Hand-over after the visit to a university robotics group that builds its own research rigs. They study how people play face to face with a machine. They need a tabletop chess player: a SCARA arm with a gripper, and a head that looks at the board and at the player. Two a year.

- Board: 457 mm square, centred in front of the robot, near edge 50 mm ahead of its foot. In most rooms the playing surface lies 115 mm below the robot's table; in one room it stands on the same table.
- Men: up to 100 g and 95 mm tall, 12 to 40 mm across where they are held. The robot must reach every square, carry any man over the others, and set it down within 5 mm of a square's centre.
- A complete move takes at most 15 s. Games run up to four hours a day, indoors, in clean, dry rooms.
- Players' hands will be on the board. The arm must give way when pushed and report the push. The grip stays under 10 N. After the stop button nothing may sink, and no man may drop.
- It must see the whole board, turn to the player's face and judge distances.
- Foot at most 600 × 250 mm; it may be screwed to the table. Highest point at most 700 mm in any position. At most 15 kg, so that one person can lift it into place.
- Supply is their 24 V, 200 W bench unit. The computer stands apart.

They will open it, change it and repair it themselves, so groups should come off separately. This is a premium instrument: cost matters less than behaviour and access.

We have milling, turning, grinding, sheet metal, welding, 3D printing and electronics assembly, with outside suppliers for castings, mouldings, springs, gears and surface treatment.

The designer's answer:

**Reaching the near squares**

I start with the board. Its squares are 57 mm, so the far corner square is centred 200 mm to the side and about 580 mm ahead of the robot's middle. I put the shoulder 184 mm to the right and 51 mm forward. The far left square is then 654 mm away. Links of 354 and 356 mm give 710 mm.

The near right square is harder. It lies only 130 mm from the shoulder, and with the elbow folded to 150° the wrist comes no closer than 208 mm. A fixed shoulder therefore fails. I put the shoulder on a torso that turns ±60°; at 45° to the right that square is about 275 mm away.

The arm swings level, so its weight goes into bearings and not motors. Lifting the whole arm on a column would mean nearly 4 kg. A slide at the forearm's end lifts about 1.2 kg, or 12 N.

With the arm straight ahead, I estimate the centre of mass 0.18 m in front of the waist. Even the deepest permitted foot reaches only 0.125 m, so the base is screwed down. It is a 508 × 203 × 10 mm aluminium plate.

**Lifting over the other men**

The slide travels 165 mm. The jaw tips run from 109 mm below the robot's table to 56 mm above it. Over the low board that is 6 to 171 mm. A man held 30 mm above its foot rises 141 mm, enough to pass a 95 mm king.

On the same table it rises only about 26 mm. To pass a king there, the arm would have to stand 69 mm higher and the rods be 69 mm longer to keep the low board. The slide's top would go from 582 to 720 mm, over the 700 allowed. So the arm is built for the low board, and a plinth under its foot lifts it for the other.

Two 10 mm hardened rods, 57.2 mm apart, run in four ball bushes. A 20-tooth brass pinion, module 0.8, drives a stainless rack. The 0.3 N m motor gives 0.3/0.008 = 37.5 N, which I rate at 30 N. Its gearhead is only 24:1 and would run back, so this motor has a spring-applied brake.

**An arm that gives**

Motor current behind an 86:1 gearhead says little about a gentle push, so I put a spring between gearhead and link. A steel lever on the motor's shaft holds a spring-steel rod, which slides through a spherical eye on the link, 68 mm from the axis. At 4 N m the eye carries 4/0.068 = 59 N. Where the rod has thinned to 3.98 mm, 50 mm from the eye, that gives 475 MPa. I estimate 2.8° of give. At 3.7° the lever meets the tube, which protects the rod. A Hall sensor reads the deflection, and a potentiometer reads the link itself, after the spring.

The outstretched arm has about 1 kg m² of inertia, so 4 N m brings it to 120°/s in half a second. Its weight puts about 18 N m on the shoulder. Two thin-section bearings with centres 34 mm apart take 530 N each, against 4 kN. Their 50.8 mm bore leaves room for a hub that the motor passes through. Shoulder and elbow use the same rings, plates, caps and hubs. The links are 50 × 25 × 3 mm aluminium tube.

At the waist, gears would add backlash at the longest radius. A 0.8 mm steel rope runs from a 12 mm capstan round a 152.4 mm drum, about 12:1. The 0.7 N m motor gives 8.4 N m before losses; I rate the axis at 6. The drum is held by a lever between two coil springs, with ±3° of give. Crossed-roller bearings of 80 × 96 × 8 mm carry turntable and drum, since one row takes the tilting load. The capstan is 42CrMo4, because the rope bends its journals at every turn. Its lower bracket is clear acrylic, which leaves the rope in view but is soft, so a third bearing, in the gearbox lid, takes the rope's pull off it. The rope must be slackened before that lid comes off.

**Touching and holding a man**

The wrist floats ±4 mm on a small profile rail between four springs. The last part of the descent is slow and stops after 1 mm of give, at about 5 N. The wrist turns on a 6 mm hardened shaft in needle bearings, because the jaws overhang it so far.

A motor could close the jaws, but after a power cut only its gearhead's friction would then hold the man. A spring closes them instead: about 38 N on a 13 mm lever, against 146 mm to the tips, makes 3.4 N at a gap of 20 mm. With a friction of 0.25, two prongs hold 1.7 N against a man's 1 N. An oval cam opens them. Each jaw pushes on it with about 9 N, which takes 0.13 N m before friction; the motor gives 0.35. Hooks on the jaws keep both equally far from the middle.

**Looking**

Two cameras 102 mm apart pan and tilt on a leaning neck, and a third looks from the chest. Pan and tilt share one small belt-driven module, and the wrist uses its motor, plate and sensor bracket. The neck needs about 0.7 N m at 50° forward; its drive is rated at 0.76, too thin a margin on an estimate, so it must be worked out again.

**Making, wiring and service**

At two a year no tooling pays. Plates are laser-cut, blocks milled, round pieces turned, mostly in 6061-T6. The torso frame is sawn slotted profile. The jaws are printed in PA12. Motors, bearings, belts, cameras, potentiometers and ball bushes are bought.

Three equal motor boards sit under the torso floor and in the two links, so one bus cable, with at most three other leads, crosses waist, shoulder and elbow. Screwed ties hold the jackets at both ends of every moving loop. The trunk runs under the base and up the hollow pedestal.

Base, pedestal, drum and turntable go together first, then the torso with its waist drive, and then the rope. Head and neck, shoulder, elbow, and wrist with gripper are built aside and screwed on; the slide is built up on the forearm. Each arm board comes out with its cover, and the waist belt is changed with the gearbox lid off and the motor's plate loose.

**Check against the brief**

- Reach: met. The prongs hold a man 30 mm off the wrist's axis, so the far square asks at most 684 mm of 710.
- Carrying over other men: met on the low board. On the same table men would rise only 26 mm, so an 80 mm plinth is packed with each robot: two 203 mm lengths of 80 × 40 × 4 mm aluminium channel, screwed up into the base's outermost threaded holes and down to the table. Men then rise 106 mm, and the head stands at 692. That leaves 11 mm over a king for the board's own thickness, which must be measured there; with a thicker board it is missed, and the plinth must grow. It has 8 mm left under 700; past that the neck must be shorter.
- Men 12 to 40 mm across: met; the jaws open from about 10 to 48 mm at the tips. Holding 100 g rests on the assumed friction: to be tested.
- Within 5 mm: to be tested. Play in the two spring eyes, with the spherical bearings' own clearance, adds up to about 1.4 mm at full reach. There 5 mm is only 0.4°, and the potentiometers' error and the gearheads' backlash are still to be added to the sum.
- 15 s a move: about 10 s by calculation when one man is moved. That allows for four full strokes at 200 mm/s, two grips of 0.5 s and three swings. To be tested. A capture carries two men and would take about 18 s with full strokes, so the controller makes strokes of 100 mm loaded and 70 mm empty, which clear a king. That gives 14.8 s, but four touch-downs, each with its last 10 mm at 40 mm/s, add 0.8 s: 15.6 s, still missed. Without the 1.9 s swing home it is 13.7 s; I must ask the group whether that swing counts. If it does, the arm must rest closer to the board, which is to be timed.
- Giving way and reporting: built in at waist, shoulder and elbow for about 3°; beyond that the motors must follow the push, which is to be tested. The shoulder alone can push 39 N at its 6 N m peak on a 155 mm lever. Both arm motors together can push harder, so safe current limits must be found by test. The controller stops the slide as soon as the float gives 1 mm, at any height and not only near the board, since a hand may be anywhere. From 200 mm/s it has 3 mm of float left to stop in. That asks for 6.7 m/s², to be worked out with the motor's rotor and then tested.
- Grip under 10 N: met at the tips by the spring, with 3.3 to 3.7 N at the tips from a 12 mm man to a 40 mm one. At the prongs' root the lever is shorter, and a spring of 50 N would make about 11 N at a gap of 20 mm. The one of 38 N makes 8.2 N there, and at 2.1 N/mm it is soft enough to stay at 9.4 N with the jaws wide open. One a tenth too strong would pass 10 N there, so each spring's load must be measured before it goes in. Higher up, beside the gripper's frame, the lever is shorter still: 30 mm from the pivot a finger would be pressed with 16 N. So above their shoulders the jaws are only 36 mm wide, 3 mm more on each side than the frame between them, which leaves no gap for a finger. Beside the cam a slot 9 mm high remains, but there the cam keeps the jaws 16 mm apart. The hooks can press harder, so the cam's closing current must stay low; to be tested.
- Stop: the brake holds the slide and the spring holds the man. Missed at the head: neck lean and head tilt have no brakes, and only the untested friction of their gearheads keeps it from sinking. Both motors need spring-applied brakes. The size of the tilt's and the leads of both are to be worked out; the tilt's also loads the neck, whose drive must be worked out again. With the neck leaning, a turned head can also sink about its pan axis; that too is to be tested, and if it does, the pan motor needs a brake as well.
- Sight: the head pans ±70° and tilts from 20° up to 70° down; coverage of the board and the error in judging distances hang on the cameras' lenses, which aren't specified yet: to be worked out, then tested.
- Foot 508 × 203 mm, of 600 × 250: met. Height: met, about 612 mm at the head's highest, or 692 on the plinth, of 700.
- Mass: about 12.3 kg, estimated, or 13 with the plinth, of 15; met.
- Supply: all nine current limits add up to 6.35 A; with 0.28 A for logic and brake that is 159 W, or about 163 W with two more brakes, of 200; met.
- Four hours a day: the small ball bearings are shielded and greased; life is to be tested. The rope's must be worked out first, as its capstan is only 15 times its thickness.
- Cost: not costed.

The main weak spot is a crowded board. The squares are 57 mm, and a second pair of prongs on the jaws' other side, 60 mm from the first, would come down around the man's neighbour; in a full rank there may be no empty square for it. So each jaw has one prong, and there is a right jaw and a left one. Open, the pair takes 60 of the 74 mm between neighbours, 7 mm clear on each side, and with the tips 30 mm above the board the jaws' shoulders pass 5 mm over a king. Both are to be tested on a full board. Two men each 5 mm off centre toward each other take up more than those 7 mm, so how far the jaws open for each man must be worked out.

Not yet in the model:

- holding up its release: both brakes, neck drive, camera lenses
- able to follow: plinth

design.py (build123d, millimetres) builds the pieces and their assembly, and ends with product, the parts list, where each made piece names the folder of its shop programs. Its other words: bodies: what moves as one, the first standing still; joins: how the copies of a body hold; joints: a tree, each at 0 in the pose drawn; stops: copies that meet at the end of a range; couples: gears, screws, belts and cables; followers: pushed along until they touch; springs: their two ends; cables: drawn only; order: each copy with the way it comes from, and how far; show: about six seconds of the product at work; stands: false if it is held, hung or bolted down; mounted: what a wall, door or bench holds; yearly: how many are made in a year; spec: the ratings, loads, sizes and flows of such a product; drives: what moves each axis; tools: tool points with their payload. Part 1 of 5:

FILE: design.py
"""Chess-playing robot: a turning torso with a series-elastic SCARA arm, a forked gripper and a stereo head."""
import math
from typing import NamedTuple

from build123d import *


# ---------------------------------------------------------------- the pose, in degrees
SHOULDER_ANGLE, ELBOW_ANGLE, JAW_HEADING, NECK_LEAN, HEAD_TILT = 68.7, 69.6, -4, 3, 17

# ---------------------------------------------------------------- screws and fits
PITCH = {1.6: 0.35, 2: 0.4, 2.5: 0.45, 3: 0.5, 4: 0.7, 5: 0.8, 6: 1}
CLEARANCE = {1.6: 1.8, 2: 2.4, 2.5: 2.9, 3: 3.4, 4: 4.5, 5: 5.5, 6: 6.4}
CAP, BUTTON, FLAT, GRUB = "ISO4762", "ISO7380", "ISO10642", "ISO4026"
CAP_HEAD = {1.6: 3, 2: 3.8, 2.5: 4.5, 3: 5.5, 4: 7, 5: 8.5}
BUTTON_HEAD = {2.5: 4.7, 3: 5.7, 4: 7.6, 5: 9.5, 6: 10.5}
FLAT_HEAD = 2.24  # times the thread
LEAD_IN = 0.4  # chamfer on seats, spigots and shaft ends
EDGE_BREAK, CORNER_BREAK = 0.4, 1  # chamfer of edges and open holes, and corner radius, of the base plate, which is too large to tumble
PRESS, BEARING_PRESS = 0.02, 0.01  # interference of pins, bushes and hubs, and of bearing seats; small journals are ground to size, which a bearing's bore undercuts
CUP_PRESS = 0.03  # of a needle bearing's drawn cup in aluminium
NIP = 0.2  # a clamped ring, which may be 0.13 under its width, stands this far out of its seat, so that its cover never lands on the housing
TAKE_UP = 0.5  # each way, in the slots of a belt motor's plate, which is pushed out against the belt before its screws are tightened
SLIP = 0.02  # play of a dowel in the piece that comes off it
DOWEL_TRAVEL = 0.5  # each way, in the slot for the second dowel of a pair, which points at the first
SLOT_PLAY, SLOT_TRAVEL = 0.03, 1  # of a pin in the slot of a pot's arm: across it, and each way along it
FLAT_DEPTH = 0.5  # on a shaft, under a set screw; all screws in moving pieces are set with thread locker, but for those in the acrylic hanger, which it would crack
UP, DOWN, RIGHT, LEFT, FRONT, BACK = (0, 0, 1), (0, 0, -1), (1, 0, 0), (-1, 0, 0), (0, 1, 0), (0, -1, 0)
STANDS, HANGS = (Align.CENTER, Align.CENTER, Align.MIN), (Align.CENTER, Align.CENTER, Align.MAX)
FLIP = Rot(180, 0, 0)
BOTH = (1, -1)

# ---------------------------------------------------------------- bought units
WAIST_BEARING = (80, 96, 8)  # crossed roller RA8008: bore, outside, width
JOINT_BEARING = (50.8, 63.5, 6.35)  # four-point thin section
TAIL_BEARING, PINION_BEARING = (8, 16, 5), (6, 13, 5)  # 688 and 686
SMALL_BEARING, SMALL_FLANGE = (4, 11, 4), (12.5, 1)  # F694; its flange: across, thick
CAPSTAN_BEARING, CAPSTAN_FLANGE = (4, 9, 4), (10.3, 1)  # F684
NECK_BEARING, NECK_FLANGE = (6, 19, 6), (22, 1.5)  # F626
EYE_BEARING, BALL_BUSH = (4, 12, 5), (10, 17, 26)  # GE4 and KH1026
WRIST_BEARING, THRUST_WASHER = (6, 10, 6), (6.4, 12, 1.6)  # needle bearing HK0606, 1.2 kN at rest; a PTFE washer
FLOAT_RAIL, FLOAT_RAIL_TRACK, FLOAT_RAIL_PITCH, FLOAT_RAIL_SINK = (9, 6.5, 49), (0.8, 1.6, 4), 20, (6, 3.5)  # size 9: wide, high, long; ball track: deep, wide, how high
CARRIAGE, CARRIAGE_GAP, CARRIAGE_STEEL_L, CARRIAGE_HOLES, CARRIAGE_THREAD_L = (20, 10, 39.9), 2, 29.9, (15, 16), 3  # MGN9H, 18.6 N m at rest
COUPLING_D, COUPLING_L, COUPLING_HUB_L = 12.7, 15.9, 5.6  # Oldham
POT_BUSH_D, POT_BUSH_L, POT_HOLE, POT_NUT_T = 6, 6.5, 6.2, 3  # bush M6 x 0.75
POT_SHAFT_D, POT_FLAT = 3, 1  # the flat is measured from the axis
POT_ROTOR = (8, -4, -2)  # it keeps the shaft in the body: across, from and to
GROMMET_BORE, GROMMET_HOLE, GROMMET_L, GROMMET_HEAD = 2.2, 5.2, 3, (7, 0.8)  # split; its hole passes a three-way SH plug
CLIP, CLIP_Y, CLIP_Z = (8, 16, 8), 46.5, (75, 125)  # they guide the runs up the posts, which do not move
TIE_W, TIE_T, TIE_EYE, TIE_HEAD, TIE_REACH = 2.5, 0.9, (6, 2), (4.6, 3.5), 5.5  # a cable tie's strap; its eye and its ratchet, across and high; from its screw to its bundle
BUS_D, POWER_LEAD_D, MOTOR_LEAD_D, USB_D, LEAD_D = 4.6, 3.5, 2.5, 2.2, 1.6
LARGE_POT, SMALL_POT = (22, 9.5, 14), (13, 9, 9)  # body across, body long, shaft beyond the bush
POT_PIN, POT_PIN_R = (1, 1.5), 6  # on the large pot's end
CAMERA_W, CAMERA_T, CAMERA_TOP, LENS_D, LENS_L = 28, 14, 49, 24, 5  # the top is measured from the lens
CAMERA_FOOT_W, CAMERA_FOOT_T, CAMERA_FOOT_Z, CAMERA_SCREW_Z, SEAM = 14, 9, (-14.5, 12), -7.5, 0.5
NUT_FLATS, NUT_T = 5.5, 2.4  # M3


class Motor(NamedTuple):
    gear_d: float
    gear_l: float
    can_d: float
    can_l: float
    pilot_d: float
    shaft_d: float
    shaft_l: float
    circle: float
    count: int
    thread: float


class Belt(NamedTuple):
    pitch: float
    width: float
    centres: float
    land: float  # from the pitch line in to the pulley's tips
    tooth: float
    back: float
    flange_d: float
    flange_t: float
    hub_d: float
    hub_l: float
    length: float  # of the pulley


ARM_MOTOR = Motor(32, 30, 30, 68, 16, 8, 25, 26, 4, 3)
WAIST_MOTOR = Motor(32, 21, 31, 33, 19, 6, 22, 26, 4, 3)
MIDDLE_MOTOR = Motor(25, 49, 25, 29, 12, 6, 20, 18, 4, 2.5)
SMALL_MOTOR = Motor(16, 13, 16, 27, 6, 3, 14, 10, 2, 1.6)
GRIP_MOTOR = SMALL_MOTOR._replace(shaft_l=11)
PILOT_L, STUB_D, STUB_L, STUB_BOSS, KEY_W, KEY_L, KEY_REACH = 1.5, 4, 14, (9, 1), 2, 12, 4.9
KEYED_SHAFT_PLAY = 0.02  # an arm gearhead's shaft is f7, so that lever and tail bearing slide on and nothing is pressed against its own bearings
PULLEY_TEETH = 16
LARGE_BELT = Belt(3, 9, 33, 0.38, 1.15, 0.8, 18, 1.2, 12, 7, 19.7)  # HTD 3M, 114 long
SMALL_BELT = Belt(2, 6, 18, 0.25, 0.7, 0.38, 12.5, 0.75, 11, 4.5, 13)  # GT2, 68 long
BOARD_L, BOARD_W, BOARD_T, BOARD_HOLES, BOARD_HOLE_D, BOARD_LIFT = 80, 40, 1.6, (72, 32), 2.7, 4
SOCKETS = {"bus in": (-26.5, 0), "bus out": (26.5, 0), "brake": (27.5, 16), **{f"motor {k + 1}": (16 * k - 16, -16) for k in range(3)},  # on the board
           **{f"sensor {k + 1}": (8 * k - 28, 16.5) for k in range(5)}}
LARGE_SOCKET, SMALL_SOCKET, BRAKE_L = (10, 5, 3), (7, 4, 1.5), 12  # on the motors: wide, high and proud; the slide motor's brake
ARM_SOCKET_Z, WAIST_SOCKET_Z, GRIP_SOCKET_Z = -24, -10, -36
RECEPTACLE, RECEPTACLE_EARS, RECEPTACLE_EAR_T = (18, 36, 6), 21, 3

# ---------------------------------------------------------------- base and waist, heights from the base plate's top
BASE_L, BASE_W, BASE_T, BASE_CORNER = 508, 203, 10, 6
GRID, GRID_START = 25.4, 70.5
TRUNK_GROOVE_W, TRUNK_GROOVE_DEPTH, BASE_BORE = 10, 6.5, 20
GROOVE_TIE, GROOVE_TIE_ROOM = (48, 9.7), 20
PEDESTAL_FLANGE_D, PEDESTAL_FLANGE_T, PEDESTAL_FLAT, PEDESTAL_H = 136, 3.5, 62, 56
PEDESTAL_BORE, PEDESTAL_FLOOR, TRUNK_HOLE, INNER_SHOULDER_D, OUTER_SHOULDER_D = 60, 6, 15, 85, 91
DRUM_BEARING_Z, TURNTABLE_BEARING_Z = 16, PEDESTAL_H - WAIST_BEARING[2]
DRUM_D, DRUM_Z, DRUM_RIM_D, DRUM_WEB_Z = 152.4, (7, 41), 128, (13, DRUM_BEARING_Z + WAIST_BEARING[2])
DRUM_FLANGE_D, DRUM_FLANGE_BORE, DRUM_FLANGE_T = 153, 124, 3
RETAINER_D, RETAINER_T, TURNTABLE_D, TURNTABLE_H = 112, 2, 120, 16
WAIST_LIMIT, LIMIT_PIN, LIMIT_PIN_R, LIMIT_PIN_ANGLE = 66, (6, 24), 54, 90  # degrees each way at which a pin under the turntable meets one of two in the drum, before the rope runs out
WAIST_POT_PIN, WAIST_POT_PIN_AT, WAIST_POT_ARM_W, WAIST_POT_ARM_Z = (5, 50), (22, 240), 12, (45, 50)  # the pin's radius and angle, a quarter turn from the cables' sweep
TAB_W, TAB_L, TAB_T = 24, 16, 3
SPRING_X, SPRING_Z, GUIDE_ROD_D, GUIDE_ROD_L = GRID_START + 1.5 * GRID, 10, 5, 100
BRACKET_W, BRACKET_Y, BRACKET_FOOT_T, BRACKET_H = 34, (32, 38, 61), 5, 21
FOOT_X, FOOT_W, FOOT_Z, FOOT_SLOT = 88, 26, (8, 26), 3
WAIST_LEVER_W, WAIST_LEVER_END, WAIST_LEVER_Z, WAIST_TONGUE, WAIST_LEVER_HOLE = 12, 130, (16, 26), (12, 1.5), (124, 2.5, 5)
WAIST_GIVE, STOP_PIN = 3, (4, 12)  # degrees each way; the pins that end it
STOP_PIN_Y = round(SPRING_X * math.tan(math.radians(WAIST_GIVE)) + (WAIST_LEVER_W + STOP_PIN[0]) / 2, 1)
WAIST_SPRING_D, WAIST_SPRING_WIRE, WAIST_SPRING_L, WAIST_SPRING_FREE = 10, 1.4, BRACKET_Y[0] - WAIST_LEVER_W / 2, 33
ROPE_D, ROPE_Z, ROPE_LEG_Z, ROPE_BALL = 0.8, 33.5, (31, 36), 2  # its middle, and its legs above and below five turns on the capstan
ROPE_LEAVES, EAR_AT, EAR, EAR_TOP = 30, 34, (4, 8), 39.5  # each leg leaves the drum at that angle, and runs so far to an ear of the foot
STUD_D, STUD_SLEEVE_D, STUD_X = 3, 2.2, (-22, -15, -10, 5.5)  # from the ear: where sleeve, neck and thread begin, and the end

# ---------------------------------------------------------------- torso, heights from the floor plate's top
FLOOR_L, FLOOR_W, PLATE_T = 254, 127, 6
FLOOR_Z = BASE_T + PEDESTAL_H + PLATE_T
FLOOR_WINDOW_AT, FLOOR_WINDOW, TORSO_BOARD_X = (80, 20), (12, 28), 107
PROFILE, SLOT_W, SLOT_LIP, SLOT_ROOM, SLOT_DEPTH, PROFILE_CORE = 25.4, 6.5, 2.2, 14.3, 8.2, 5  # the one-inch 1010 profile
FACE_GROOVE, FACE_GROOVE_AT = (0.8, 0.3), 8  # two on each face
POST_L, POST_X, POST_Y = 254, (FLOOR_L - PROFILE) / 2, (FLOOR_W - PROFILE) / 2
SLOT_NUT = (16, 10, 3.2)
CROSS_Y, CROSS_Z, CROSS_H, ACCESS_HOLE = POST_Y - PROFILE / 2, 171, 38, 6
SHOULDER_PLATE_Z = (203, 279)
BRIDGE_L, BRIDGE_W, BRIDGE_T, BRIDGE_RING, BRIDGE_SPAN = 114, 16, 3, (98, 84), 72
CAPSTAN_X, CAPSTAN_Y, CAPSTAN_D = -80, 25, 12
GEARBOX_X, GEARBOX_Y, GEARBOX_H, GEARBOX_TOP = (-27, 20), (-53, 12.8), 25.4, 4  # from the capstan's axis
GEARBOX_MOTOR_ROOM, GEARBOX_BELT_ROOM, WAIST_PULLEY_Z = 34, 23, 20.7
GEARBOX_STEP_Y, GEARBOX_STEP_Z, WAIST_PLATE_T = -13, GEARBOX_H - GEARBOX_TOP, 3  # where the lid ends, and the face that it and the motor's plate lie on
HANGER_X, HANGER_W, HANGER_Z, HANGER_FOOT_T, HANGER_NOSE = (-26, -20), 25, -58, 4, 6.5

# ---------------------------------------------------------------- arm joint, from its axis and the arm's middle plane
ARM_Z, MOUNT_X, MOUNT_Y = 324, -51, -25.4
GAP, PLATE_Z, RING_Z, JOINT_CAP_T, TONGUE_T = 6.5, 9.5, 20, 2, 6
RING_D, TAIL_X, TAIL_W, RING_SCREW_R, RING_SCREW_Z = 76.2, -42, 25.4, 34.6, (PLATE_Z + RING_Z) / 2
JOINT_CAP_Z, GEARHEAD_Z = RING_Z + NIP, 13
JOINT_BEARING_Z = JOINT_CAP_Z - JOINT_BEARING[2]
INNER_PLATE_D, JOINT_CAP_D, JOINT_CAP_BORE = 74, 75, 60
HUB_D, HUB_BORE, HUB_SPIGOT_D, HUB_SPIGOT_L, HUB_SCREW_R, POT_LEAD_R = 54, 33, 36, 3, 22, 13.5
MOUNT_W, MOUNT_T = 30, 10
SHOULDER_PIN, ELBOW_PIN, RING_PIN_Y, RING_PIN_DEPTH = (4, 20), (4, 12), MOUNT_Y - 8, 6  # they bring both rings into line, and carry the arm's moment
PLUG_L, PLUG_SPIGOT_L, PLUG_GAP, PLUG_CHEEK_H, PLUG_PLAY, PLUG_CORNER = 51, 7, 10, 34, 0.15, 1  # the play is taken off the tube's bore as measured
TUBE_W, TUBE_H, TUBE_WALL, TUBE_START = 25, 50, 3, 41
TONGUE_Z = TUBE_H / 2 - 0.2  # the lands under the tongues are milled into the raw tube, to the size measured over both hubs
UPPER_ARM_L, FOREARM_END, CABLE_SLOT_X, CABLE_SLOT = 354, 294, 262, (17, 8, 2.5)
BOARD_X, SIDE_PORT_X, UNDER_PORT_X, FAR_PORT_X, PORT = 175, 108, 104, 237, (24, 11, 3.5)
NEAR_TIE_X, FAR_TIE_X, LINK_TIE_Y = 82, 264, 6  # under each link
HATCH, COVER, COVER_T, COVER_SCREW_PITCH = (84, 42, 3.5), (104, 46, 4), 2, (94, 32)
TONGUE_END, TONGUE_NECK, TONGUE_CORNER = 66, 37, 5
LEVER_T, LEVER_HUB_D, LEVER_END, CLAMP_X, GUARD_Y, GUARD_LIP = 9, 22, 48, (-30, -19), (18, 27, 29.5), 1.4
LEVER_WEB_W, LEVER_WEB_END = 14, (-23, 17)
LEVER_STOP_Y, FINGER_W, FINGER_KNEE = 15.6, 7, 20  # lip and finger meet the tube at 3.7 degrees, 5.4 N m, before the rod takes a set
LEVER_MAGNET, LEVER_MAGNET_SEAT = (4, 5), 2  # it stands out of the steel finger toward its Hall sensor
FINGER_Y = -LEVER_STOP_Y - FINGER_W / 2
ROD_PLAY = 0.02  # of the greased spring rod, which slides in the GE4's bore of 4 0/-0.008 as it bends
ROD_D, ROD_Y, ROD_END = EYE_BEARING[0] - ROD_PLAY, 22, 139
ROD_SHANK_D, ROD_TAPER = 5.5, ((4.9, -14), (ROD_D, 18))
EYE_X, EYE_PLATE, EYE_PLATE_T, EYE_PAD, EYE_BOSS_L, EYE_BOSS_R, EYE_SCREW_PITCH = 68, (34, 32), 2.5, (20, 0.5), 8, 8.5, 25
HALL = (30, 12, 30)
POT_ARM_Z, POT_ARM_W, POT_ARM_PIN, MOUNT_HOLE, MOUNT_HOLE_PITCH = (-40, -35), 13, (3, 20), (3, 5), 14

# ---------------------------------------------------------------- slide, from the elbow's axis along the forearm
ROD_X, ROD_SPACING, SLIDE_ROD_L, SLIDE_FOOT_Z = 309, 57.2, 305, -72
SLIDE_RANGE = (-140, 25)  # from stop to stop; a board on the base's own table leaves the top 50 of it, or 130 with the plinth, and one that lies 115 lower all of it
SIDE_T, SIDE_X, SIDE_Z, SIDE_FLANGE_Y, SIDE_HOLE = 3, (248, 298), (-34.5, 57.5), 41, (270.5, 12.5, 15)
SIDE_SCREW_X, SIDE_SCREW_Z = (257.5, 283.5), (37.5, 12.5, -12.5)
GUIDE_W, GUIDE_SCREW_PITCH = 22, 16
GUIDE_Z = (SIDE_Z[0], SIDE_Z[1] - BALL_BUSH[2])
PINION_Z, MOTOR_BLOCK_X, BEARING_BLOCK_X = 44.5, (253, 261), (279, 288)
GEAR_MODULE, PINION_TEETH, BACKLASH, RACK_X, PINION_HUB = 0.8, 20, 0.06, (300, 308), (12, 8)
SLEEVE_D, SLEEVE_X, SLEEVE_BORE_L = 12, (264.5, 277), 9.5
PITCH_Y = GEAR_MODULE * PINION_TEETH / 2
RACK_Y, STRIP_T, RACK_GAPS = (PITCH_Y - GEAR_MODULE, PITCH_Y - GEAR_MODULE + 7), 3, range(-30, 59)
STRIP_SCREW_PITCH, STRIP_SCREW_COUNT = 38, 6
BAR_W, BAR_L, BAR_T, BAR_SLIT, BAR_SLIT_END, BAR_NOTCH, BAR_CLAMP_Y = 18, 80, 12.5, 1, 21.5, (4.5, 33.3), 36
TEE_L, TEE_T, TEE_LEG_T, TEE_H, TEE_HOLE_Z = 28, 5, 5, 24, (20.25, 12)
SLIDE_TOP_Z = SLIDE_FOOT_Z + SLIDE_ROD_L
RACK_Z = (SLIDE_FOOT_Z + BAR_T + TEE_T + 0.5, SLIDE_TOP_Z - BAR_T - TEE_T - 0.5)

# ---------------------------------------------------------------- wrist float, from the middle between its rods
# The shoulder's peak pushes the prongs with 39 N at most, which is 8.6 N m on the float's carriage, 620 N on the wrist's lower bearing and 390 MPa at its shaft's flat.
FLOAT_X, FLOAT_Z, FLOAT_W, FLOAT_ROD, FLOAT_ROD_Y, FLOAT_GIVE = 326.5, -63.5, 38, (4, 60), 14, 4
FLOAT_END_X, FLOAT_END_Z, FLOAT_END_T = (-5, 11.5), 25, 6
SLIDER_X, SLIDER_W, SLIDER_H, SLIDER_BACK_T, SLIDER_LUG_H = (ROD_X + BAR_W / 2 - FLOAT_X, 4), 41, 26, 4.5, 11
COLUMN_X, COLUMN_W, COLUMN_H = FLOAT_END_X[1] - CARRIAGE[1], CARRIAGE[0] + 0.1, 2 * (FLOAT_END_Z - FLOAT_GIVE)  # the slider's middle, which bears the carriage and stops the float
WRIST_PLATE_T, WRIST_PLATE_H, WRIST_FACE_Z, WRIST_TAIL_Z = 4, 64, -25.5, -29
WRIST_PIN, SLIDER_PIN_Y, MODULE_PIN_Z = (2, 6), 17, (-10, -21)  # dowels of the slider on its bar, and of the block on its plate
WRIST_PIN_DEPTH = WRIST_PIN[1] / 2 + 1
FLOAT_SPRING_D, FLOAT_SPRING_WIRE, FLOAT_SPRING_L, FLOAT_SPRING_FREE = 6.5, 0.7, FLOAT_END_Z - SLIDER_LUG_H / 2, 25
FLOAT_SENSOR, MAGNET, FLOAT_MAGNET_Y = (4, 9.5), (3, 2), -13.5  # the Hall sensor on the slider's lug, thick and wide, and its magnet

# ---------------------------------------------------------------- the module of wrist, pan and tilt: z along its shaft from the block's face, mounted on -x
MODULE_BACK, MODULE_W, MODULE_L, MODULE_CHEEK, MODULE_WEB = -14, 14, 15, 4, -7
MODULE_PLATE_T, MODULE_MOTOR_ANGLE, MODULE_PULLEY_Z, MODULE_SHAFT_Z, COLLAR_D = 2, -100, 4, (-24.5, 26), 5.5
COUPLING_Z = (-MODULE_L - MODULE_PULLEY_Z - COUPLING_L, -MODULE_L - MODULE_PULLEY_Z)
POT_BRACKET_Z, POT_BRACKET_T = (-45, -29.5), 3
MODULE_SCREW_Y, MODULE_SCREW_Z, POT_BRACKET_SCREW_Z, OUTPUT_Z, OUTPUT_SCREW_Z = 3, (-6, -12), (-32, -38.5), 17.5, 21.5
COUPLING_SCREW_Z, MODULE_FLAT_L = (COUPLING_Z[0] + COUPLING_HUB_L / 2, COUPLING_Z[1] - COUPLING_HUB_L / 2), 4
WRIST_BOSS_L, WRIST_SHAFT_END = MODULE_PULLEY_Z - THRUST_WASHER[2] - 0.05, 29.5  # the wrist's block reaches out to its thrust washers
WRIST_BEARING_Z = (-MODULE_CHEEK, MODULE_CHEEK - MODULE_L - WRIST_BEARING[2])

# ---------------------------------------------------------------- gripper, from the wrist flange's underside
FLANGE_Z, FLANGE_D, FLANGE_T, FLANGE_HUB_D, FLANGE_SCREW_R, FLANGE_PILOT = 28, 51, 3, 18, 20, (10, 2)
DISC_T, GRIP_PORT = 4, (9, 6, 1.7)  # the grip motor's plug stands in the port, and keeps the lead off its edge
JAW_GAP, JAW_T, JAW_W, JAW_Z, FORK_W, FORK_Z, JAW_SHOULDER_H = 20, 6, 76, (-176, -11), 44, -90.5, 15  # a prong lies between half of FORK_W and half of JAW_W; its shoulder hangs from FORK_Z
FRAME_T, FRAME_W, FRAME_WINDOW_W, FRAME_WINDOW_TOP, GRIP_MOTOR_Z, FRAME_FLOOR_T = 15, 30, 20, -24.5, -75, 3
PIVOT_X, PIVOT_Z, PIVOT_PIN, LUG_R, LUG_W = 4.2, -30, (3, 30), 3.6, 19.4
JAW_SPRING_Z, JAW_SPRING_D, JAW_SPRING_WIRE, JAW_SPRING_FREE, JAW_SPRING_SEAT = -17, 8, 1, 44, 3  # 14 working turns, 2.1 N/mm: 38 N as drawn, 3.4 N at the tips
CAM_L, CAM_W, CAM_T, CAM_Z = 30, 16, 6, -86.5
DRIVE_PIN, DRIVE_PIN_R = (3, 10), (CAM_L - CAM_W) / 2  # under the cam, at the centres of its round ends
HOOK_T, HOOK_Y, HOOK_END_X, HOOK_FACE_X = 3.3, (1.1, 9.5, 18), -5, (-1.2, 0.65)  # on each jaw: where its lip begins, its arm begins and both end; the lip's slanted face
CAM_PIN, CAM_PIN_R, CAM_PIN_PROUD = (2.5, 6), 12.5, 2  # one in the cam and one in the frame, which meet when the jaws are shut
CAM_ANGLE = math.degrees(math.asin((JAW_GAP - CAM_W) / (CAM_L - CAM_W)))

# ---------------------------------------------------------------- neck, from its pivot; head, from the tilt axis
NECK_Y, NECK_Z, NECK_MOTOR_ANGLE = 61.5, 174, 118
FORK_BACK, FORK_BASE_T, FORK_X, FORK_R = CROSS_Y - NECK_Y, 8, (11, 19), 13.5
NECK_PLATE_T, NECK_PLATE_FOOT, NECK_PULLEY_X, NECK_SHAFT_X = 4, (11.5, -12.5), -25, (-63, 19)  # the plate's foot: wide, and where it ends
NECK_POT_X, NECK_POT_FOOT_X, NECK_POT_FOOT, NECK_POT_PIN, NECK_POT_PIN_YZ = -72, (-68.5, -45), (9, 20), (3, 12), (-18, 5)  # the foot: thick and high
BEAM_W, BEAM_T, BEAM_WALL, BEAM_FRONT, BEAM_Z = 16, 8, 2, 12, (-10, 245)
NECK_HUB_W, NECK_HUB_BACK, NECK_PIN = 18, -7, (2.5, 20)
TILT_Z, LINK_W, LINK_R, LINK_BOSS = 38, 6, 5.5, (10, 29)
HEAD_W, HEAD_T, HEAD_Y, HEAD_WALL_Z, HEAD_TAB_Z, EYE_SPACING = 120, 3, (-14, 14), 30, (41, 47), 102
LENS_Z = HEAD_T - MODULE_BACK - CAMERA_FOOT_Z[0]
CHEST_CAMERA_X, CHEST_CAMERA_Z, STRAP_T, STRAP_L = 49, 141, 5, 52


# ================================================================ helpers
def facing(way, *points):
    """Places on a face that looks the given way."""
    return [Location(Plane(point, z_dir=way)) for point in points]


def polar(radius, degrees):
    return radius * math.cos(math.radians(degrees)), radius * math.sin(math.radians(degrees))


def bolt_circle(radius, z, count, start=0, way=UP):
    return facing(way, *[(*polar(radius, start + 360 * k / count), z) for k in range(count)])


def frame(origin, x, z):
    return Location(Plane(origin, x_dir=x, z_dir=z))


class Screws(NamedTuple):
    """A set of equal screws; each place is the seat of a head."""
    standard: str
    d: float
    length: float
    places: list

    def at(self, *frames):
        return self._replace(places=[f * place for f in frames for place in self.places])

    def seen_from(self, f):
        return self.at(f.inverse())


def block(xs, ys, zs, mode=Mode.ADD):
    with Locations((min(xs), min(ys), min(zs))):
        Box(*[max(span) - min(span) for span in (xs, ys, zs)], align=Align.MIN, mode=mode)


def about(size, middle=0):
    return middle - size / 2, middle + size / 2


def bore(places, d, depth, lead_in=0):
    with Locations(*places):
        Cylinder(d / 2, depth, align=HANGS, mode=Mode.SUBTRACT)
        if lead_in:
            Cone(d / 2, d / 2 + lead_in, lead_in, align=HANGS, mode=Mode.SUBTRACT)


def clearance(screws, depth=None):
    sink = (FLAT_HEAD * screws.d - CLEARANCE[screws.d]) / 2 if screws.standard == FLAT else 0
    bore(screws.places, CLEARANCE[screws.d], depth or screws.length, sink)


def tapped(screws, through=None):
    """Threads for the screws: through to that depth under their heads, or blind with the tap's run-out."""
    pitch = PITCH[screws.d]
    bore(screws.places, screws.d, through or screws.length + 1.6 * pitch)
    if not through:
        bore(screws.places, screws.d - pitch, screws.length + 3.4 * pitch)


def slots(places, d, heading, depth, travel=TAKE_UP):
    """Holes that are drawn out by that much each way."""
    with BuildSketch(*[Plane(place.position, x_dir=heading, z_dir=Plane(place).z_dir) for place in places]) as outline:
        SlotCenterToCenter(2 * travel, d)
    extrude(outline.sketch, -depth, mode=Mode.SUBTRACT)


def dowel_pair(places, d, depth):
    """A hole that locates, and a slot in line with it that only keeps the piece from turning."""
    first, second = places
    bore([first], d + SLIP, depth)
    slots([second], d + SLIP, second.position - first.position, depth, DOWEL_TRAVEL)


def grub_holes(screws, into=0.8, outside=4):
    """Threads for set screws, from outside the piece to a little past their tips."""
    bore([place * Pos(0, 0, outside) for place in screws.places], screws.d, outside + screws.length + into)


def grubs(d, length, shaft_d, way, *centres):
    """Set screws that come from that way and bear on a shaft through the centres."""
    return Screws(GRUB, d, length, facing(way, *[Vector(c) + Vector(way) * (shaft_d / 2 + length) for c in centres]))


def flat(shaft_d, along):
    """What is taken off the +y side of a shaft on the z axis."""
    return about(shaft_d), (shaft_d / 2 - FLAT_DEPTH, shaft_d), along


def section(*corners, edge=LEAD_IN):
    """The half section of a round piece, from (diameter, z) corners that run anticlockwise; outside corners are chamfered."""
    points, out = [Vector(d / 2, z) for d, z in corners], []
    for before, here, after in zip(points[-1:] + points[:-1], points, points[1:] + points[:1]):
        a, b = here - before, after - here
        size = min(edge, a.length / 3, b.length / 3)
        out += [here - a.normalized() * size, here + b.normalized() * size] if size and here.X and a.cross(b).Z > 0 else [here]
    with BuildSketch(Plane.XZ) as half:
        Polygon(*[(p.X, p.Y) for p in out], align=None)
    return half.sketch


def sleeve(inside, outside, z0, z1, edge=LEAD_IN):
    with BuildPart() as part:
        revolve(section((inside, z0), (outside, z0), (outside, z1), (inside, z1), edge=edge), Axis.Z)
    return part.part


def rounded_outline(plane, *corners):
    """A sketch through (u, v) or (u, v, radius) corners."""
    with BuildSketch(plane) as outline:
        Polygon(*[c[:2] for c in corners], align=None)
        for u, v, radius in [c for c in corners if len(c) == 3]:
            fillet(outline.vertices().sort_by_distance((u, v, 0))[0], radius)
    return outline.sketch


def motor_screws(motor, standard, length, plate, start=0):
    """Face screws of a gearmotor through a plate, in the motor's own frame."""
    return Screws(standard, motor.thread, length, bolt_circle(motor.circle / 2, plate, motor.count, start))


LEADS = {"bus": BUS_D, **dict.fromkeys(("waist", "shoulder"), POWER_LEAD_D), **dict.fromkeys(("wrist", "grip", "neck", "pan", "tilt"), MOTOR_LEAD_D),
         **dict.fromkeys(("right eye", "left eye", "chest"), USB_D), **dict.fromkeys(("waist pot", "wrist pot", "neck pot", "pan pot", "tilt pot", "float"), LEAD_D)}


def bundle(*columns):
    """Leads in a cable tie, in upright columns that are pushed together: the place of each, across and up from the tie's screw."""
    high, laid = max(sum(LEADS[lead] for lead in column) for column in columns), {}
    for column in columns:
        ds = [LEADS[lead] for lead in column]
        zs = [TIE_T + (high - sum(ds) + d) / 2 + sum(ds[:k]) for k, d in enumerate(ds)]
        rests = [y + math.sqrt(max(0, (d + LEADS[lead]) ** 2 / 4 - (z - level) ** 2)) for d, z in zip(ds, zs) for lead, (y, level) in laid.items()]
        laid |= {lead: (max(rests, default=TIE_REACH + max(ds) / 2), z) for lead, z in zip(column, zs)}
    return laid


# ================================================================ frames
WAIST = Pos(0, 0, BASE_T)
TORSO = Pos(0, 0, FLOOR_Z)
IN_TORSO = TORSO.inverse() * WAIST
AT_CAPSTAN = Pos(CAPSTAN_X, CAPSTAN_Y, 0)
CAPSTAN = TORSO * AT_CAPSTAN
AT_WAIST_MOTOR = frame((0, -LARGE_BELT.centres, GEARBOX_STEP_Z + WAIST_PLATE_T), RIGHT, DOWN)
AT_EARS = [Rot(0, 0, side * ROPE_LEAVES) * Pos((DRUM_D + ROPE_D) / 2, -side * EAR_AT, 0) * Rot(0, 0, -side * 90) for side in BOTH]
AT_STUDS = [ear * frame((0, 0, z), UP, RIGHT) for ear, z in zip(AT_EARS, ROPE_LEG_Z)]
AT_WAIST_PULLEYS = frame((0, 0, WAIST_PULLEY_Z), BACK, DOWN)
AT_BRACKETS = [Pos(SPRING_X, 0, 0) * Rot(0, 0, turn) for turn in (0, 180)]
AT_TORSO_BOARD = frame((TORSO_BOARD_X, 0, -PLATE_T - BOARD_LIFT), BACK, DOWN)
AT_WAIST_POT_PIN = Pos(*polar(*WAIST_POT_PIN_AT), WAIST_POT_ARM_Z[1])
LIMIT_SPREAD = WAIST_LIMIT + 2 * math.degrees(math.asin(LIMIT_PIN[0] / (2 * LIMIT_PIN_R)))
AT_DRUM_PINS = [Rot(0, 0, LIMIT_PIN_ANGLE + side * LIMIT_SPREAD) * Pos(LIMIT_PIN_R, 0, DRUM_WEB_Z[0]) for side in BOTH]  # each pin is pressed in flush with the far face
AT_TURNTABLE_PIN = Pos(*polar(LIMIT_PIN_R, LIMIT_PIN_ANGLE), PEDESTAL_H - NIP) * FLIP
AT_ARM_BOARD = frame((BOARD_X, BOARD_LIFT - TUBE_W / 2, 0), RIGHT, FRONT)
AT_HATCH = frame((BOARD_X, -TUBE_W / 2, 0), RIGHT, BACK)
AT_PORTS = [frame((SIDE_PORT_X, -TUBE_W / 2, 0), RIGHT, BACK), *[frame((x, 0, -TUBE_H / 2), RIGHT, DOWN) for x in (UNDER_PORT_X, FAR_PORT_X)]]
AT_SHOULDER = Pos(FLOOR_L / 2 + PLATE_T - MOUNT_X, POST_Y, ARM_Z - FLOOR_Z)
AT_ELBOW = Pos(UPPER_ARM_L, -MOUNT_Y, 0)
SHOULDER = TORSO * AT_SHOULDER
UPPER_ARM = SHOULDER * Rot(0, 0, SHOULDER_ANGLE)
ELBOW = UPPER_ARM * AT_ELBOW
FOREARM = ELBOW * Rot(0, 0, ELBOW_ANGLE)
JOINTS, LINKS = [SHOULDER, ELBOW], [UPPER_ARM, FOREARM]
HALVES = [Pos(), FLIP]  # the upper and the lower half of a joint
AT_ARM_MOTORS = [frame((0, 0, GEARHEAD_Z), way, DOWN) for way in (LEFT, BACK)]
AT_ARM_SHAFT = frame((0, 0, GEARHEAD_Z), RIGHT, DOWN)
AT_POT_ARM_PIN = Pos(MOUNT_X + MOUNT_T / 2, MOUNT_Y, POT_ARM_Z[0])
AT_RING_PINS = facing(LEFT, *[(TAIL_X + RING_PIN_DEPTH - 0.5, RING_PIN_Y, side * RING_SCREW_Z) for side in BOTH])
SHOULDER_PLATE_PINS = [AT_SHOULDER * pin for pin in facing(RIGHT, *[(MOUNT_X, RING_PIN_Y, side * RING_SCREW_Z) for side in BOTH])]  # on the plate's outer face
BOARDS = [TORSO * AT_TORSO_BOARD, UPPER_ARM * AT_ARM_BOARD, FOREARM * AT_ARM_BOARD]
AT_GUIDES = [Pos(ROD_X, side * ROD_SPACING / 2, z) for side in BOTH for z in GUIDE_Z]
AT_PINION = frame((0, 0, PINION_Z), FRONT, RIGHT)
AT_SLIDE_MOTOR = frame((MOTOR_BLOCK_X[0], 0, PINION_Z), BACK, RIGHT)
AT_BARS = [Pos(ROD_X, 0, SLIDE_TOP_Z - BAR_T), Pos(ROD_X, 0, SLIDE_FOOT_Z + BAR_T) * FLIP]
AT_TEES = [AT_BARS[0], Pos(ROD_X, 0, SLIDE_FOOT_Z + BAR_T) * Rot(0, 180, 0)]
AT_FLOAT = Pos(FLOAT_X, 0, FLOAT_Z)
FLOAT = FOREARM * AT_FLOAT
AT_FLOAT_ENDS = [half * Pos(0, 0, FLOAT_END_Z) for half in HALVES]
AT_FLOAT_RAIL = frame((FLOAT_END_X[1], 0, 0), UP, LEFT)
AT_FLOAT_MAGNET = frame((FLOAT_END_X[1], FLOAT_MAGNET_Y, -FLOAT_GIVE), UP, RIGHT)
AT_SLIDER_PINS = facing(RIGHT, *[(BAR_W / 2, side * SLIDER_PIN_Y, BAR_T / 2) for side in BOTH])  # on the bar's face
AT_SLIDER_PIN_HOLES = [AT_FLOAT.inverse() * AT_BARS[1] * pin * FLIP for pin in AT_SLIDER_PINS]  # on the slider's back
AT_MODULE_PINS = facing(LEFT, *[(MODULE_BACK, 0, z) for z in MODULE_PIN_Z])  # on the block's back
AT_WRIST = frame((FLOAT_END_X[1] + WRIST_PLATE_T - MODULE_BACK, 0, WRIST_FACE_Z), RIGHT, DOWN)
WRIST = FLOAT * AT_WRIST
GRIPPER = Pos((WRIST * Pos(0, 0, FLANGE_Z)).position) * Rot(0, 0, JAW_HEADING)
JAWS = [GRIPPER, GRIPPER * Rot(0, 0, 180)]
AT_GRIP_MOTOR = frame((0, 0, GRIP_MOTOR_Z), FRONT, DOWN)
CAM = GRIPPER * Pos(0, 0, CAM_Z) * Rot(0, 0, -CAM_ANGLE)
AT_CAM_PIN, AT_FRAME_PIN = Pos(0, CAM_PIN_R, CAM_T), Pos(-CAM_PIN[0], CAM_PIN_R, GRIP_MOTOR_Z - FRAME_FLOOR_T) * FLIP
AT_PIVOT = Pos(0, NECK_Y, NECK_Z)
PIVOT = TORSO * AT_PIVOT
NECK = PIVOT * Rot(-NECK_LEAN, 0, 0)
NECK_MOTOR_YZ = polar(LARGE_BELT.centres, NECK_MOTOR_ANGLE)
AT_NECK_MOTOR = frame((-FORK_X[1], *NECK_MOTOR_YZ), FRONT, LEFT)
AT_NECK_PULLEYS = frame((NECK_PULLEY_X, 0, 0), (0, *NECK_MOTOR_YZ), LEFT)
AT_NECK_POT_PIN = frame((NECK_POT_X - POT_BRACKET_T / 2, *NECK_POT_PIN_YZ), FRONT, RIGHT)
AT_PAN = frame((0, BEAM_FRONT - MODULE_BACK, BEAM_Z[1]), FRONT, UP)
PAN = NECK * AT_PAN
HEAD = NECK * Pos(0, BEAM_FRONT - MODULE_BACK, BEAM_Z[1] + TILT_Z) * Rot(-HEAD_TILT, 0, 0)
AT_TILT = frame((MODULE_L / 2, 0, 0), DOWN, RIGHT)
TILT = HEAD * AT_TILT
MODULES = [WRIST, PAN, TILT]
MODULE_MOTOR_XY = polar(SMALL_BELT.centres, MODULE_MOTOR_ANGLE)
AT_MODULE_MOTOR = Pos(*MODULE_MOTOR_XY, 0)
AT_MODULE_PULLEYS = Pos(0, 0, MODULE_PULLEY_Z) * Rot(0, 0, MODULE_MOTOR_ANGLE)
SHAFT_TURNS = (SHOULDER_ANGLE + ELBOW_ANGLE - JAW_HEADING - 270, -90, HEAD_TILT)  # each shaft's flats face its output's set screw
SHAFTS = [module * Rot(0, 0, turn) for module, turn in zip(MODULES, SHAFT_TURNS)]
COUPLINGS = [shaft * Rot(0, 0, 90) for shaft in SHAFTS]
AT_EYES = [Pos(side * EYE_SPACING / 2, HEAD_Y[0] + HEAD_T + CAMERA_FOOT_T, LENS_Z) for side in BOTH]
AT_CHEST_CAMERA = Pos(CHEST_CAMERA_X, CROSS_Y + STRAP_T + CAMERA_FOOT_T, CHEST_CAMERA_Z)
CAMERAS = [*[HEAD * eye for eye in AT_EYES], TORSO * AT_CHEST_CAMERA]
AT_ARM_POT = frame((0, 0, -TONGUE_Z), RIGHT, DOWN)
LARGE_POTS = [TORSO * frame((0, 0, BRIDGE_T), RIGHT, DOWN), *[link * AT_ARM_POT for link in LINKS], PIVOT * frame((NECK_POT_X, 0, 0), BACK, RIGHT)]
LARGE_POT_SHAFTS = [LARGE_POTS[0], *[joint * AT_ARM_POT for joint in JOINTS], NECK * frame((NECK_POT_X, 0, 0), FRONT, RIGHT)]
SMALL_POTS = [module * Pos(0, 0, POT_BRACKET_Z[0]) for module in MODULES]
LARGE_BELTS = [CAPSTAN * AT_WAIST_PULLEYS, PIVOT * AT_NECK_PULLEYS]
PULLEY_ANGLE = NECK_MOTOR_ANGLE - 90 + NECK_LEAN  # brings the set screw to the neck's front
BELT_PHASE = PULLEY_ANGLE % (360 / PULLEY_TEETH)
WAIST_PULLEY_TURN, NECK_PULLEY_TURN = Rot(0, 0, BELT_PHASE), Rot(0, 0, PULLEY_ANGLE)
LARGE_PULLEYS = [belt * Pos(x, 0, 0) * turn for belt, turn in zip(LARGE_BELTS, (WAIST_PULLEY_TURN, NECK_PULLEY_TURN)) for x in (0, LARGE_BELT.centres)]
SMALL_BELTS = [module * AT_MODULE_PULLEYS for module in MODULES]
SMALL_BELT_PHASES = [(turn - MODULE_MOTOR_ANGLE) % (360 / PULLEY_TEETH) for turn in SHAFT_TURNS]
SHAFT_PULLEYS = [shaft * Pos(0, 0, MODULE_PULLEY_Z) for shaft in SHAFTS]
MOTOR_PULLEYS = [belt * Pos(SMALL_BELT.centres, 0, 0) * Rot(0, 0, phase) for belt, phase in zip(SMALL_BELTS, SMALL_BELT_PHASES)]
SMALL_MOTORS = [module * AT_MODULE_MOTOR for module in MODULES]
MODULE_ENDS = [Pos(), Pos(0, 0, -MODULE_L) * FLIP]
SMALL_BEARINGS = [module * end for module in MODULES[1:] for end in MODULE_ENDS]
CAPSTAN_BEARINGS = [CAPSTAN * Pos(0, 0, HANGER_Z + HANGER_FOOT_T), CAPSTAN * Pos(0, 0, GEARBOX_STEP_Z + CAPSTAN_FLANGE[1]) * FLIP]
NECK_BEARINGS = [*[PIVOT * facing((-side, 0, 0), (side * FORK_X[0], 0, 0))[0] for side in BOTH], CAPSTAN * Pos(0, 0, -PLATE_T) * FLIP]
GROMMETS = [link * Pos(POT_LEAD_R, 0, -TONGUE_Z - HUB_SPIGOT_L) * FLIP for link in LINKS]
PORT_GROMMETS = [link * place for link in LINKS for place in AT_PORTS]
CLIPS = [TORSO * frame((x, y, z), UP, way) for x, y, way in ((POST_X - PROFILE / 2, CLIP_Y, LEFT), (FLOOR_L / 2, -POST_Y, RIGHT), (PROFILE / 2 - POST_X, POST_Y, RIGHT)) for z in CLIP_Z]

# A tie's frame stands at its screw, with the leads along x on its +y side. Every loop that moves is tied at both ends
AT_GROOVE_TIE, AT_BRIDGE_TIE = frame((*GROOVE_TIE, TRUNK_GROOVE_DEPTH - BASE_T), RIGHT, DOWN), Pos(38, -4, BRIDGE_T)
AT_FLOOR_TIE, AT_UNDER_FLOOR_TIE = frame((112, 18, 0), LEFT, UP), frame((71, 44, -PLATE_T), FRONT, DOWN)
AT_SHOULDER_TIE, AT_CROSS_TIE = frame((FLOOR_L / 2 + PLATE_T, 0, 219), BACK, RIGHT), frame((76, CROSS_Y, 175), LEFT, FRONT)
AT_NEAR_TIE, AT_FAR_TIE = [frame((x, LINK_TIE_Y, -TUBE_H / 2), RIGHT, DOWN) for x in (NEAR_TIE_X, FAR_TIE_X)]
AT_BAR_TIE, AT_WRIST_TIE = Pos(0, SLIDER_PIN_Y, BAR_T), frame((FLOAT_END_X[1] + WRIST_PLATE_T, -12, 10), UP, RIGHT)
AT_GRIP_TIE, AT_HEAD_TIE = frame((4, FRAME_W / 2, -22), DOWN, FRONT), frame((-17, 8, HEAD_T - MODULE_BACK), BACK, UP)
AT_BEAM_TIES = [frame((3, BEAM_FRONT, z), DOWN, FRONT) for z in (80, 160)]

TIES = {  # what each kind holds, and the body and frame of its copies
    "Trunk tie": (bundle(["bus"], ["right eye", "left eye"], ["chest"]), [("base", WAIST * AT_GROOVE_TIE), ("torso", TORSO * AT_BRIDGE_TIE)]),
    "Floor tie": (bundle(["waist pot", "neck pot"], ["neck", "pan", "tilt"], ["pan pot", "tilt pot"]), [("torso", TORSO * AT_FLOOR_TIE)]),
    "Bus tie": (bundle(["bus"]), [("torso", TORSO * AT_UNDER_FLOOR_TIE), ("upper arm", UPPER_ARM * AT_FAR_TIE), ("forearm", FOREARM * AT_NEAR_TIE)]),
    "Shoulder tie": (bundle(["waist", "shoulder"], ["bus"]), [("torso", TORSO * AT_SHOULDER_TIE), ("upper arm", UPPER_ARM * AT_NEAR_TIE)]),
    "Slide tie": (bundle(["float"], ["wrist", "grip"], ["wrist pot"]), [("forearm", FOREARM * AT_FAR_TIE), ("slide", FOREARM * AT_BARS[1] * AT_BAR_TIE)]),
    "Wrist tie": (bundle(["wrist", "grip"], ["wrist pot"]), [("wrist", FLOAT * AT_WRIST_TIE)]),
    "Grip tie": (bundle(["grip"]), [("gripper", GRIPPER * AT_GRIP_TIE)]),
    "Neck tie": (bundle(["pan", "tilt"], ["pan pot", "tilt pot"], ["right eye", "left eye"]), [("torso", TORSO * AT_CROSS_TIE), *[("neck", NECK * tie) for tie in AT_BEAM_TIES]]),
    "Head tie": (bundle(["tilt pot"], ["left eye", "tilt"], ["right eye"]), [("head", HEAD * AT_HEAD_TIE)]),
}
TIE_COPIES = [(f"{name}-{k + 1}", body, place) for name, (_, places) in TIES.items() for k, (body, place) in enumerate(places)]

# ================================================================ screw patterns, each in the frame of its group
RECEPTACLE_X = BASE_L / 2 - RECEPTACLE[0] / 2
RECEPTACLE_SCREWS = Screws(CAP, 2.5, 6, facing(DOWN, *[(RECEPTACLE_X, side * RECEPTACLE_EARS, TRUNK_GROOVE_DEPTH - RECEPTACLE_EAR_T - BASE_T) for side in BOTH]))
PEDESTAL_SCREWS = Screws(CAP, 5, 14, bolt_circle(22, PEDESTAL_FLOOR, 6, 30))
TAB_SCREWS = Screws(FLAT, 3, 8, facing(UP, *[(side * 6, -PEDESTAL_FLAT - TAB_L / 2, TAB_T) for side in BOTH]))
PEDESTAL_CAP_SCREWS = Screws(BUTTON, 3, 8, bolt_circle(35, PEDESTAL_H + RETAINER_T, 6))
RETAINER_SCREWS = Screws(BUTTON, 3, 8, bolt_circle(52, DRUM_WEB_Z[1] + RETAINER_T, 6))
AT_DRUM_FLANGES = [Pos(0, 0, DRUM_Z[1]), Pos(0, 0, DRUM_Z[0]) * FLIP]
DRUM_FLANGE_SCREWS = Screws(FLAT, 3, 8, bolt_circle(70, DRUM_FLANGE_T, 12))
FOOT_SCREWS = Screws(CAP, 3, 20, facing(RIGHT, *[(FOOT_X, side * 9.5, z) for side in BOTH for z in (12, 22)]))
WAIST_LEVER_SCREW = Screws(CAP, 4, 12, facing(LEFT, (FOOT_X - FOOT_SLOT - 2.5, 0, sum(WAIST_LEVER_Z) / 2)))
BRACKET_SCREWS = Screws(CAP, 4, 12, facing(UP, *[(side * GRID / 2, 2 * GRID, BRACKET_FOOT_T) for side in BOTH]))
BRACKET_GRUB = grubs(3, 8, GUIDE_ROD_D, UP, (0, sum(BRACKET_Y[:2]) / 2, SPRING_Z))
TURNTABLE_SCREWS = Screws(FLAT, 4, 14, facing(UP, *[(*polar(54, half + angle), 0) for half in (0, 180) for angle in (-36, -15, 15, 36)]))
BRIDGE_SCREWS = Screws(BUTTON, 3, 8, facing(UP, *[(side * 52, 0, BRIDGE_T) for side in BOTH]))
POSTS_XY = [(x * POST_X, y * POST_Y) for y in BOTH for x in BOTH]
POST_SCREWS = Screws(BUTTON, 6, 45, facing(DOWN, *[(x, y, -PLATE_T) for x, y in POSTS_XY]))
CROSS_SCREWS = Screws(BUTTON, 5, 12, facing(BACK, *[(x * POST_X, CROSS_Y - PLATE_T, CROSS_Z + z * PROFILE / 2) for x in BOTH for z in (-1, 1)]))
SHOULDER_PLATE_SCREWS = Screws(BUTTON, 5, 12, facing(RIGHT, *[(FLOOR_L / 2 + PLATE_T, y * POST_Y, z) for y in BOTH for z in (216, 266)]))
GEARBOX_SCREWS = Screws(FLAT, 3, 30, facing(UP, *[(side * 15, 6, GEARBOX_H) for side in BOTH]))
WAIST_PLATE_SCREWS = Screws(CAP, 3, 30, facing(UP, *[(x, side * 14 - LARGE_BELT.centres, GEARBOX_STEP_Z + WAIST_PLATE_T) for x in (-22, 16) for side in BOTH]))
HANGER_SCREWS = Screws(FLAT, 3, 16, facing(UP, *[(sum(HANGER_X) / 2, side * 7, 0) for side in BOTH]))
WAIST_MOTOR_SCREWS = motor_screws(WAIST_MOTOR, BUTTON, 8, WAIST_PLATE_T)
BOARD_XY = [(x * BOARD_HOLES[0] / 2, y * BOARD_HOLES[1] / 2) for x in BOTH for y in BOTH]
TORSO_BOARD_SCREWS = Screws(FLAT, 2.5, 10, facing(DOWN, *[(x, y, -BOARD_LIFT - PLATE_T) for x, y in BOARD_XY]))
ARM_BOARD_SCREWS = Screws(FLAT, 2.5, 6, facing(DOWN, *[(x, y, -BOARD_LIFT - COVER_T) for x, y in BOARD_XY]))
COVER_SCREWS = Screws(BUTTON, 3, 5, facing(BACK, *[(BOARD_X + x * COVER_SCREW_PITCH[0] / 2, -TUBE_W / 2 - COVER_T, z * COVER_SCREW_PITCH[1] / 2) for x in BOTH for z in BOTH]))
JOINT_CAP_SCREWS = Screws(BUTTON, 2.5, 6, bolt_circle(RING_SCREW_R, JOINT_CAP_Z + JOINT_CAP_T, 6))
INNER_PLATE_SCREWS = Screws(BUTTON, 2.5, 8, bolt_circle(RING_SCREW_R, GAP, 6, way=DOWN))
ARM_MOTOR_SCREWS = motor_screws(ARM_MOTOR, FLAT, 12, GEARHEAD_Z - GAP).at(AT_ARM_SHAFT)
RING_SCREWS = Screws(CAP, 5, 25, facing(LEFT, *[(MOUNT_X - PLATE_T, MOUNT_Y, side * RING_SCREW_Z) for side in BOTH]))
HUB_SCREWS = Screws(FLAT, 3, 12, bolt_circle(HUB_SCREW_R, TONGUE_Z + TONGUE_T, 6, 30))
TONGUE_SCREWS = Screws(FLAT, 3, 10, facing(UP, *[(x, side * 7.5, TONGUE_Z + TONGUE_T) for x in (47, 59) for side in BOTH]))
EYE_SCREWS = Screws(BUTTON, 3, 6, facing(FRONT, *[(EYE_X + x * EYE_SCREW_PITCH / 2, TUBE_W / 2 + EYE_PLATE_T, z * EYE_SCREW_PITCH / 2) for x in BOTH for z in BOTH]))
HALL_SCREWS = Screws(CAP, 3, 16, facing(BACK, *[(EYE_X, -TUBE_W / 2 - HALL[1], side * 10.5) for side in BOTH]))
PLUG_SCREWS = Screws(BUTTON, 4, 10, facing(FRONT, *[(x, TUBE_W / 2, side * 12.5) for x in (258, 283) for side in BOTH]))
POT_ARM_GRUB, WAIST_POT_GRUB = [grubs(3, 4, 2 * POT_FLAT, RIGHT, (0, 0, sum(zs) / 2)) for zs in (POT_ARM_Z, WAIST_POT_ARM_Z)]
LEVER_GRUB = grubs(4, 6, ARM_MOTOR.shaft_d - KEYED_SHAFT_PLAY, BACK, (0, 0, 0))  # a quarter turn from the key, where the hub is bare
SIDE_SCREWS = Screws(BUTTON, 3, 6, facing(FRONT, *[(x, TUBE_W / 2 + SIDE_T, z) for x in SIDE_SCREW_X for z in SIDE_SCREW_Z]))
RIGHT_SIDE_SCREWS = SIDE_SCREWS._replace(places=facing(BACK, *[(p.position.X, -p.position.Y, p.position.Z) for p in SIDE_SCREWS.places]))
GUIDE_SCREWS = Screws(CAP, 2.5, 6, facing(LEFT, *[(-GUIDE_W / 2 - SIDE_T, side * GUIDE_SCREW_PITCH / 2, BALL_BUSH[2] / 2) for side in BOTH]))
SLIDE_MOTOR_SCREWS = motor_screws(MIDDLE_MOTOR, CAP, 12, MOTOR_BLOCK_X[1] - MOTOR_BLOCK_X[0])
SLEEVE_GRUB = grubs(3, 4, MIDDLE_MOTOR.shaft_d - 2 * FLAT_DEPTH, FRONT, (0, 0, SLEEVE_X[0] + SLEEVE_BORE_L / 2))
PINION_GRUB = grubs(3, 4, PINION_BEARING[0] - 2 * FLAT_DEPTH, FRONT, (0, 0, RACK_X[0] - PINION_HUB[1] / 2))
CLAMP_SCREWS = Screws(CAP, 2.5, 10, facing(RIGHT, *[(BAR_NOTCH[0], side * BAR_CLAMP_Y, BAR_T / 2) for side in BOTH]))
TEE_SCREWS = Screws(FLAT, 2.5, 16, facing(UP, *[(x * 4.5, y * 10, BAR_T) for x in BOTH for y in BOTH]))
STOP_SCREW = Screws(CAP, 3, 14, facing(FRONT, (sum(RACK_X) / 2, RACK_Y[1] + STRIP_T, SLIDE_TOP_Z - BAR_T - TEE_HOLE_Z[0])))
RACK_SCREWS = Screws(FLAT, 3, 14, facing(FRONT, *[(sum(RACK_X) / 2, RACK_Y[1] + STRIP_T, z)
                                                  for z in (SLIDE_TOP_Z - BAR_T - TEE_HOLE_Z[1], *[SLIDE_FOOT_Z + BAR_T + hole for hole in TEE_HOLE_Z])]))
STRIP_SCREWS = Screws(FLAT, 2, 5, facing(FRONT, *[(sum(RACK_X) / 2, RACK_Y[1] + STRIP_T, sum(RACK_Z) / 2 + (k - (STRIP_SCREW_COUNT - 1) / 2) * STRIP_SCREW_PITCH)
                                                 for k in range(STRIP_SCREW_COUNT)]))
SLIDER_SCREWS = Screws(CAP, 3, 25, facing(LEFT, *[(-BAR_W / 2, side * 5, BAR_T / 2) for side in BOTH]))
FLOAT_END_SCREWS = Screws(FLAT, 2.5, 8, facing(RIGHT, *[(FLOAT_END_X[1] + WRIST_PLATE_T, side * FLOAT_ROD_Y, FLOAT_END_T / 2) for side in BOTH]))
CARRIAGE_YZ = [(y * CARRIAGE_HOLES[0] / 2, z * CARRIAGE_HOLES[1] / 2) for y in BOTH for z in BOTH]
CARRIAGE_SCREWS = Screws(BUTTON, 3, 10, facing(LEFT, *[(COLUMN_X - 7.5, y, z) for y, z in CARRIAGE_YZ]))
FLOAT_RAIL_SEATS = [AT_FLOAT_RAIL * Pos(k * FLOAT_RAIL_PITCH, 0, FLOAT_RAIL[1] - FLOAT_RAIL_SINK[1]) for k in (-1, 0, 1)]
WRIST_BLOCK_SCREWS, FLOAT_RAIL_SCREW = Screws(CAP, 3, 12, FLOAT_RAIL_SEATS[:2]), Screws(CAP, 3, 6, FLOAT_RAIL_SEATS[2:])  # two draw rail, plate and block together
FLOAT_SENSOR_SCREWS = Screws(CAP, 2, 8, facing(RIGHT, *[(SLIDER_X[1] + FLOAT_SENSOR[0], -18.2, side * 3) for side in BOTH]))
POT_BRACKET_YZ = [(0, z) for z in POT_BRACKET_SCREW_Z]
MODULE_SCREW_YZ = [*[(side * MODULE_SCREW_Y, z) for side in BOTH for z in MODULE_SCREW_Z], *POT_BRACKET_YZ]
WRIST_SCREWS, PAN_SCREWS, TILT_SCREWS = [Screws(standard, 2, length, facing(LEFT, *[(MODULE_BACK - wall, y, z) for y, z in yz])) for standard, length, wall, yz
                                         in ((FLAT, 8, WRIST_PLATE_T, POT_BRACKET_YZ), (CAP, 6, BEAM_WALL, MODULE_SCREW_YZ), (FLAT, 6, HEAD_T, MODULE_SCREW_YZ))]
MODULE_PLATE_SCREWS = Screws(CAP, 2, 5, facing(UP, *[(MODULE_BACK + 3.5, side * 4.2, MODULE_PLATE_T) for side in BOTH]))
MODULE_MOTOR_SCREWS = motor_screws(SMALL_MOTOR, CAP, 5, MODULE_PLATE_T)
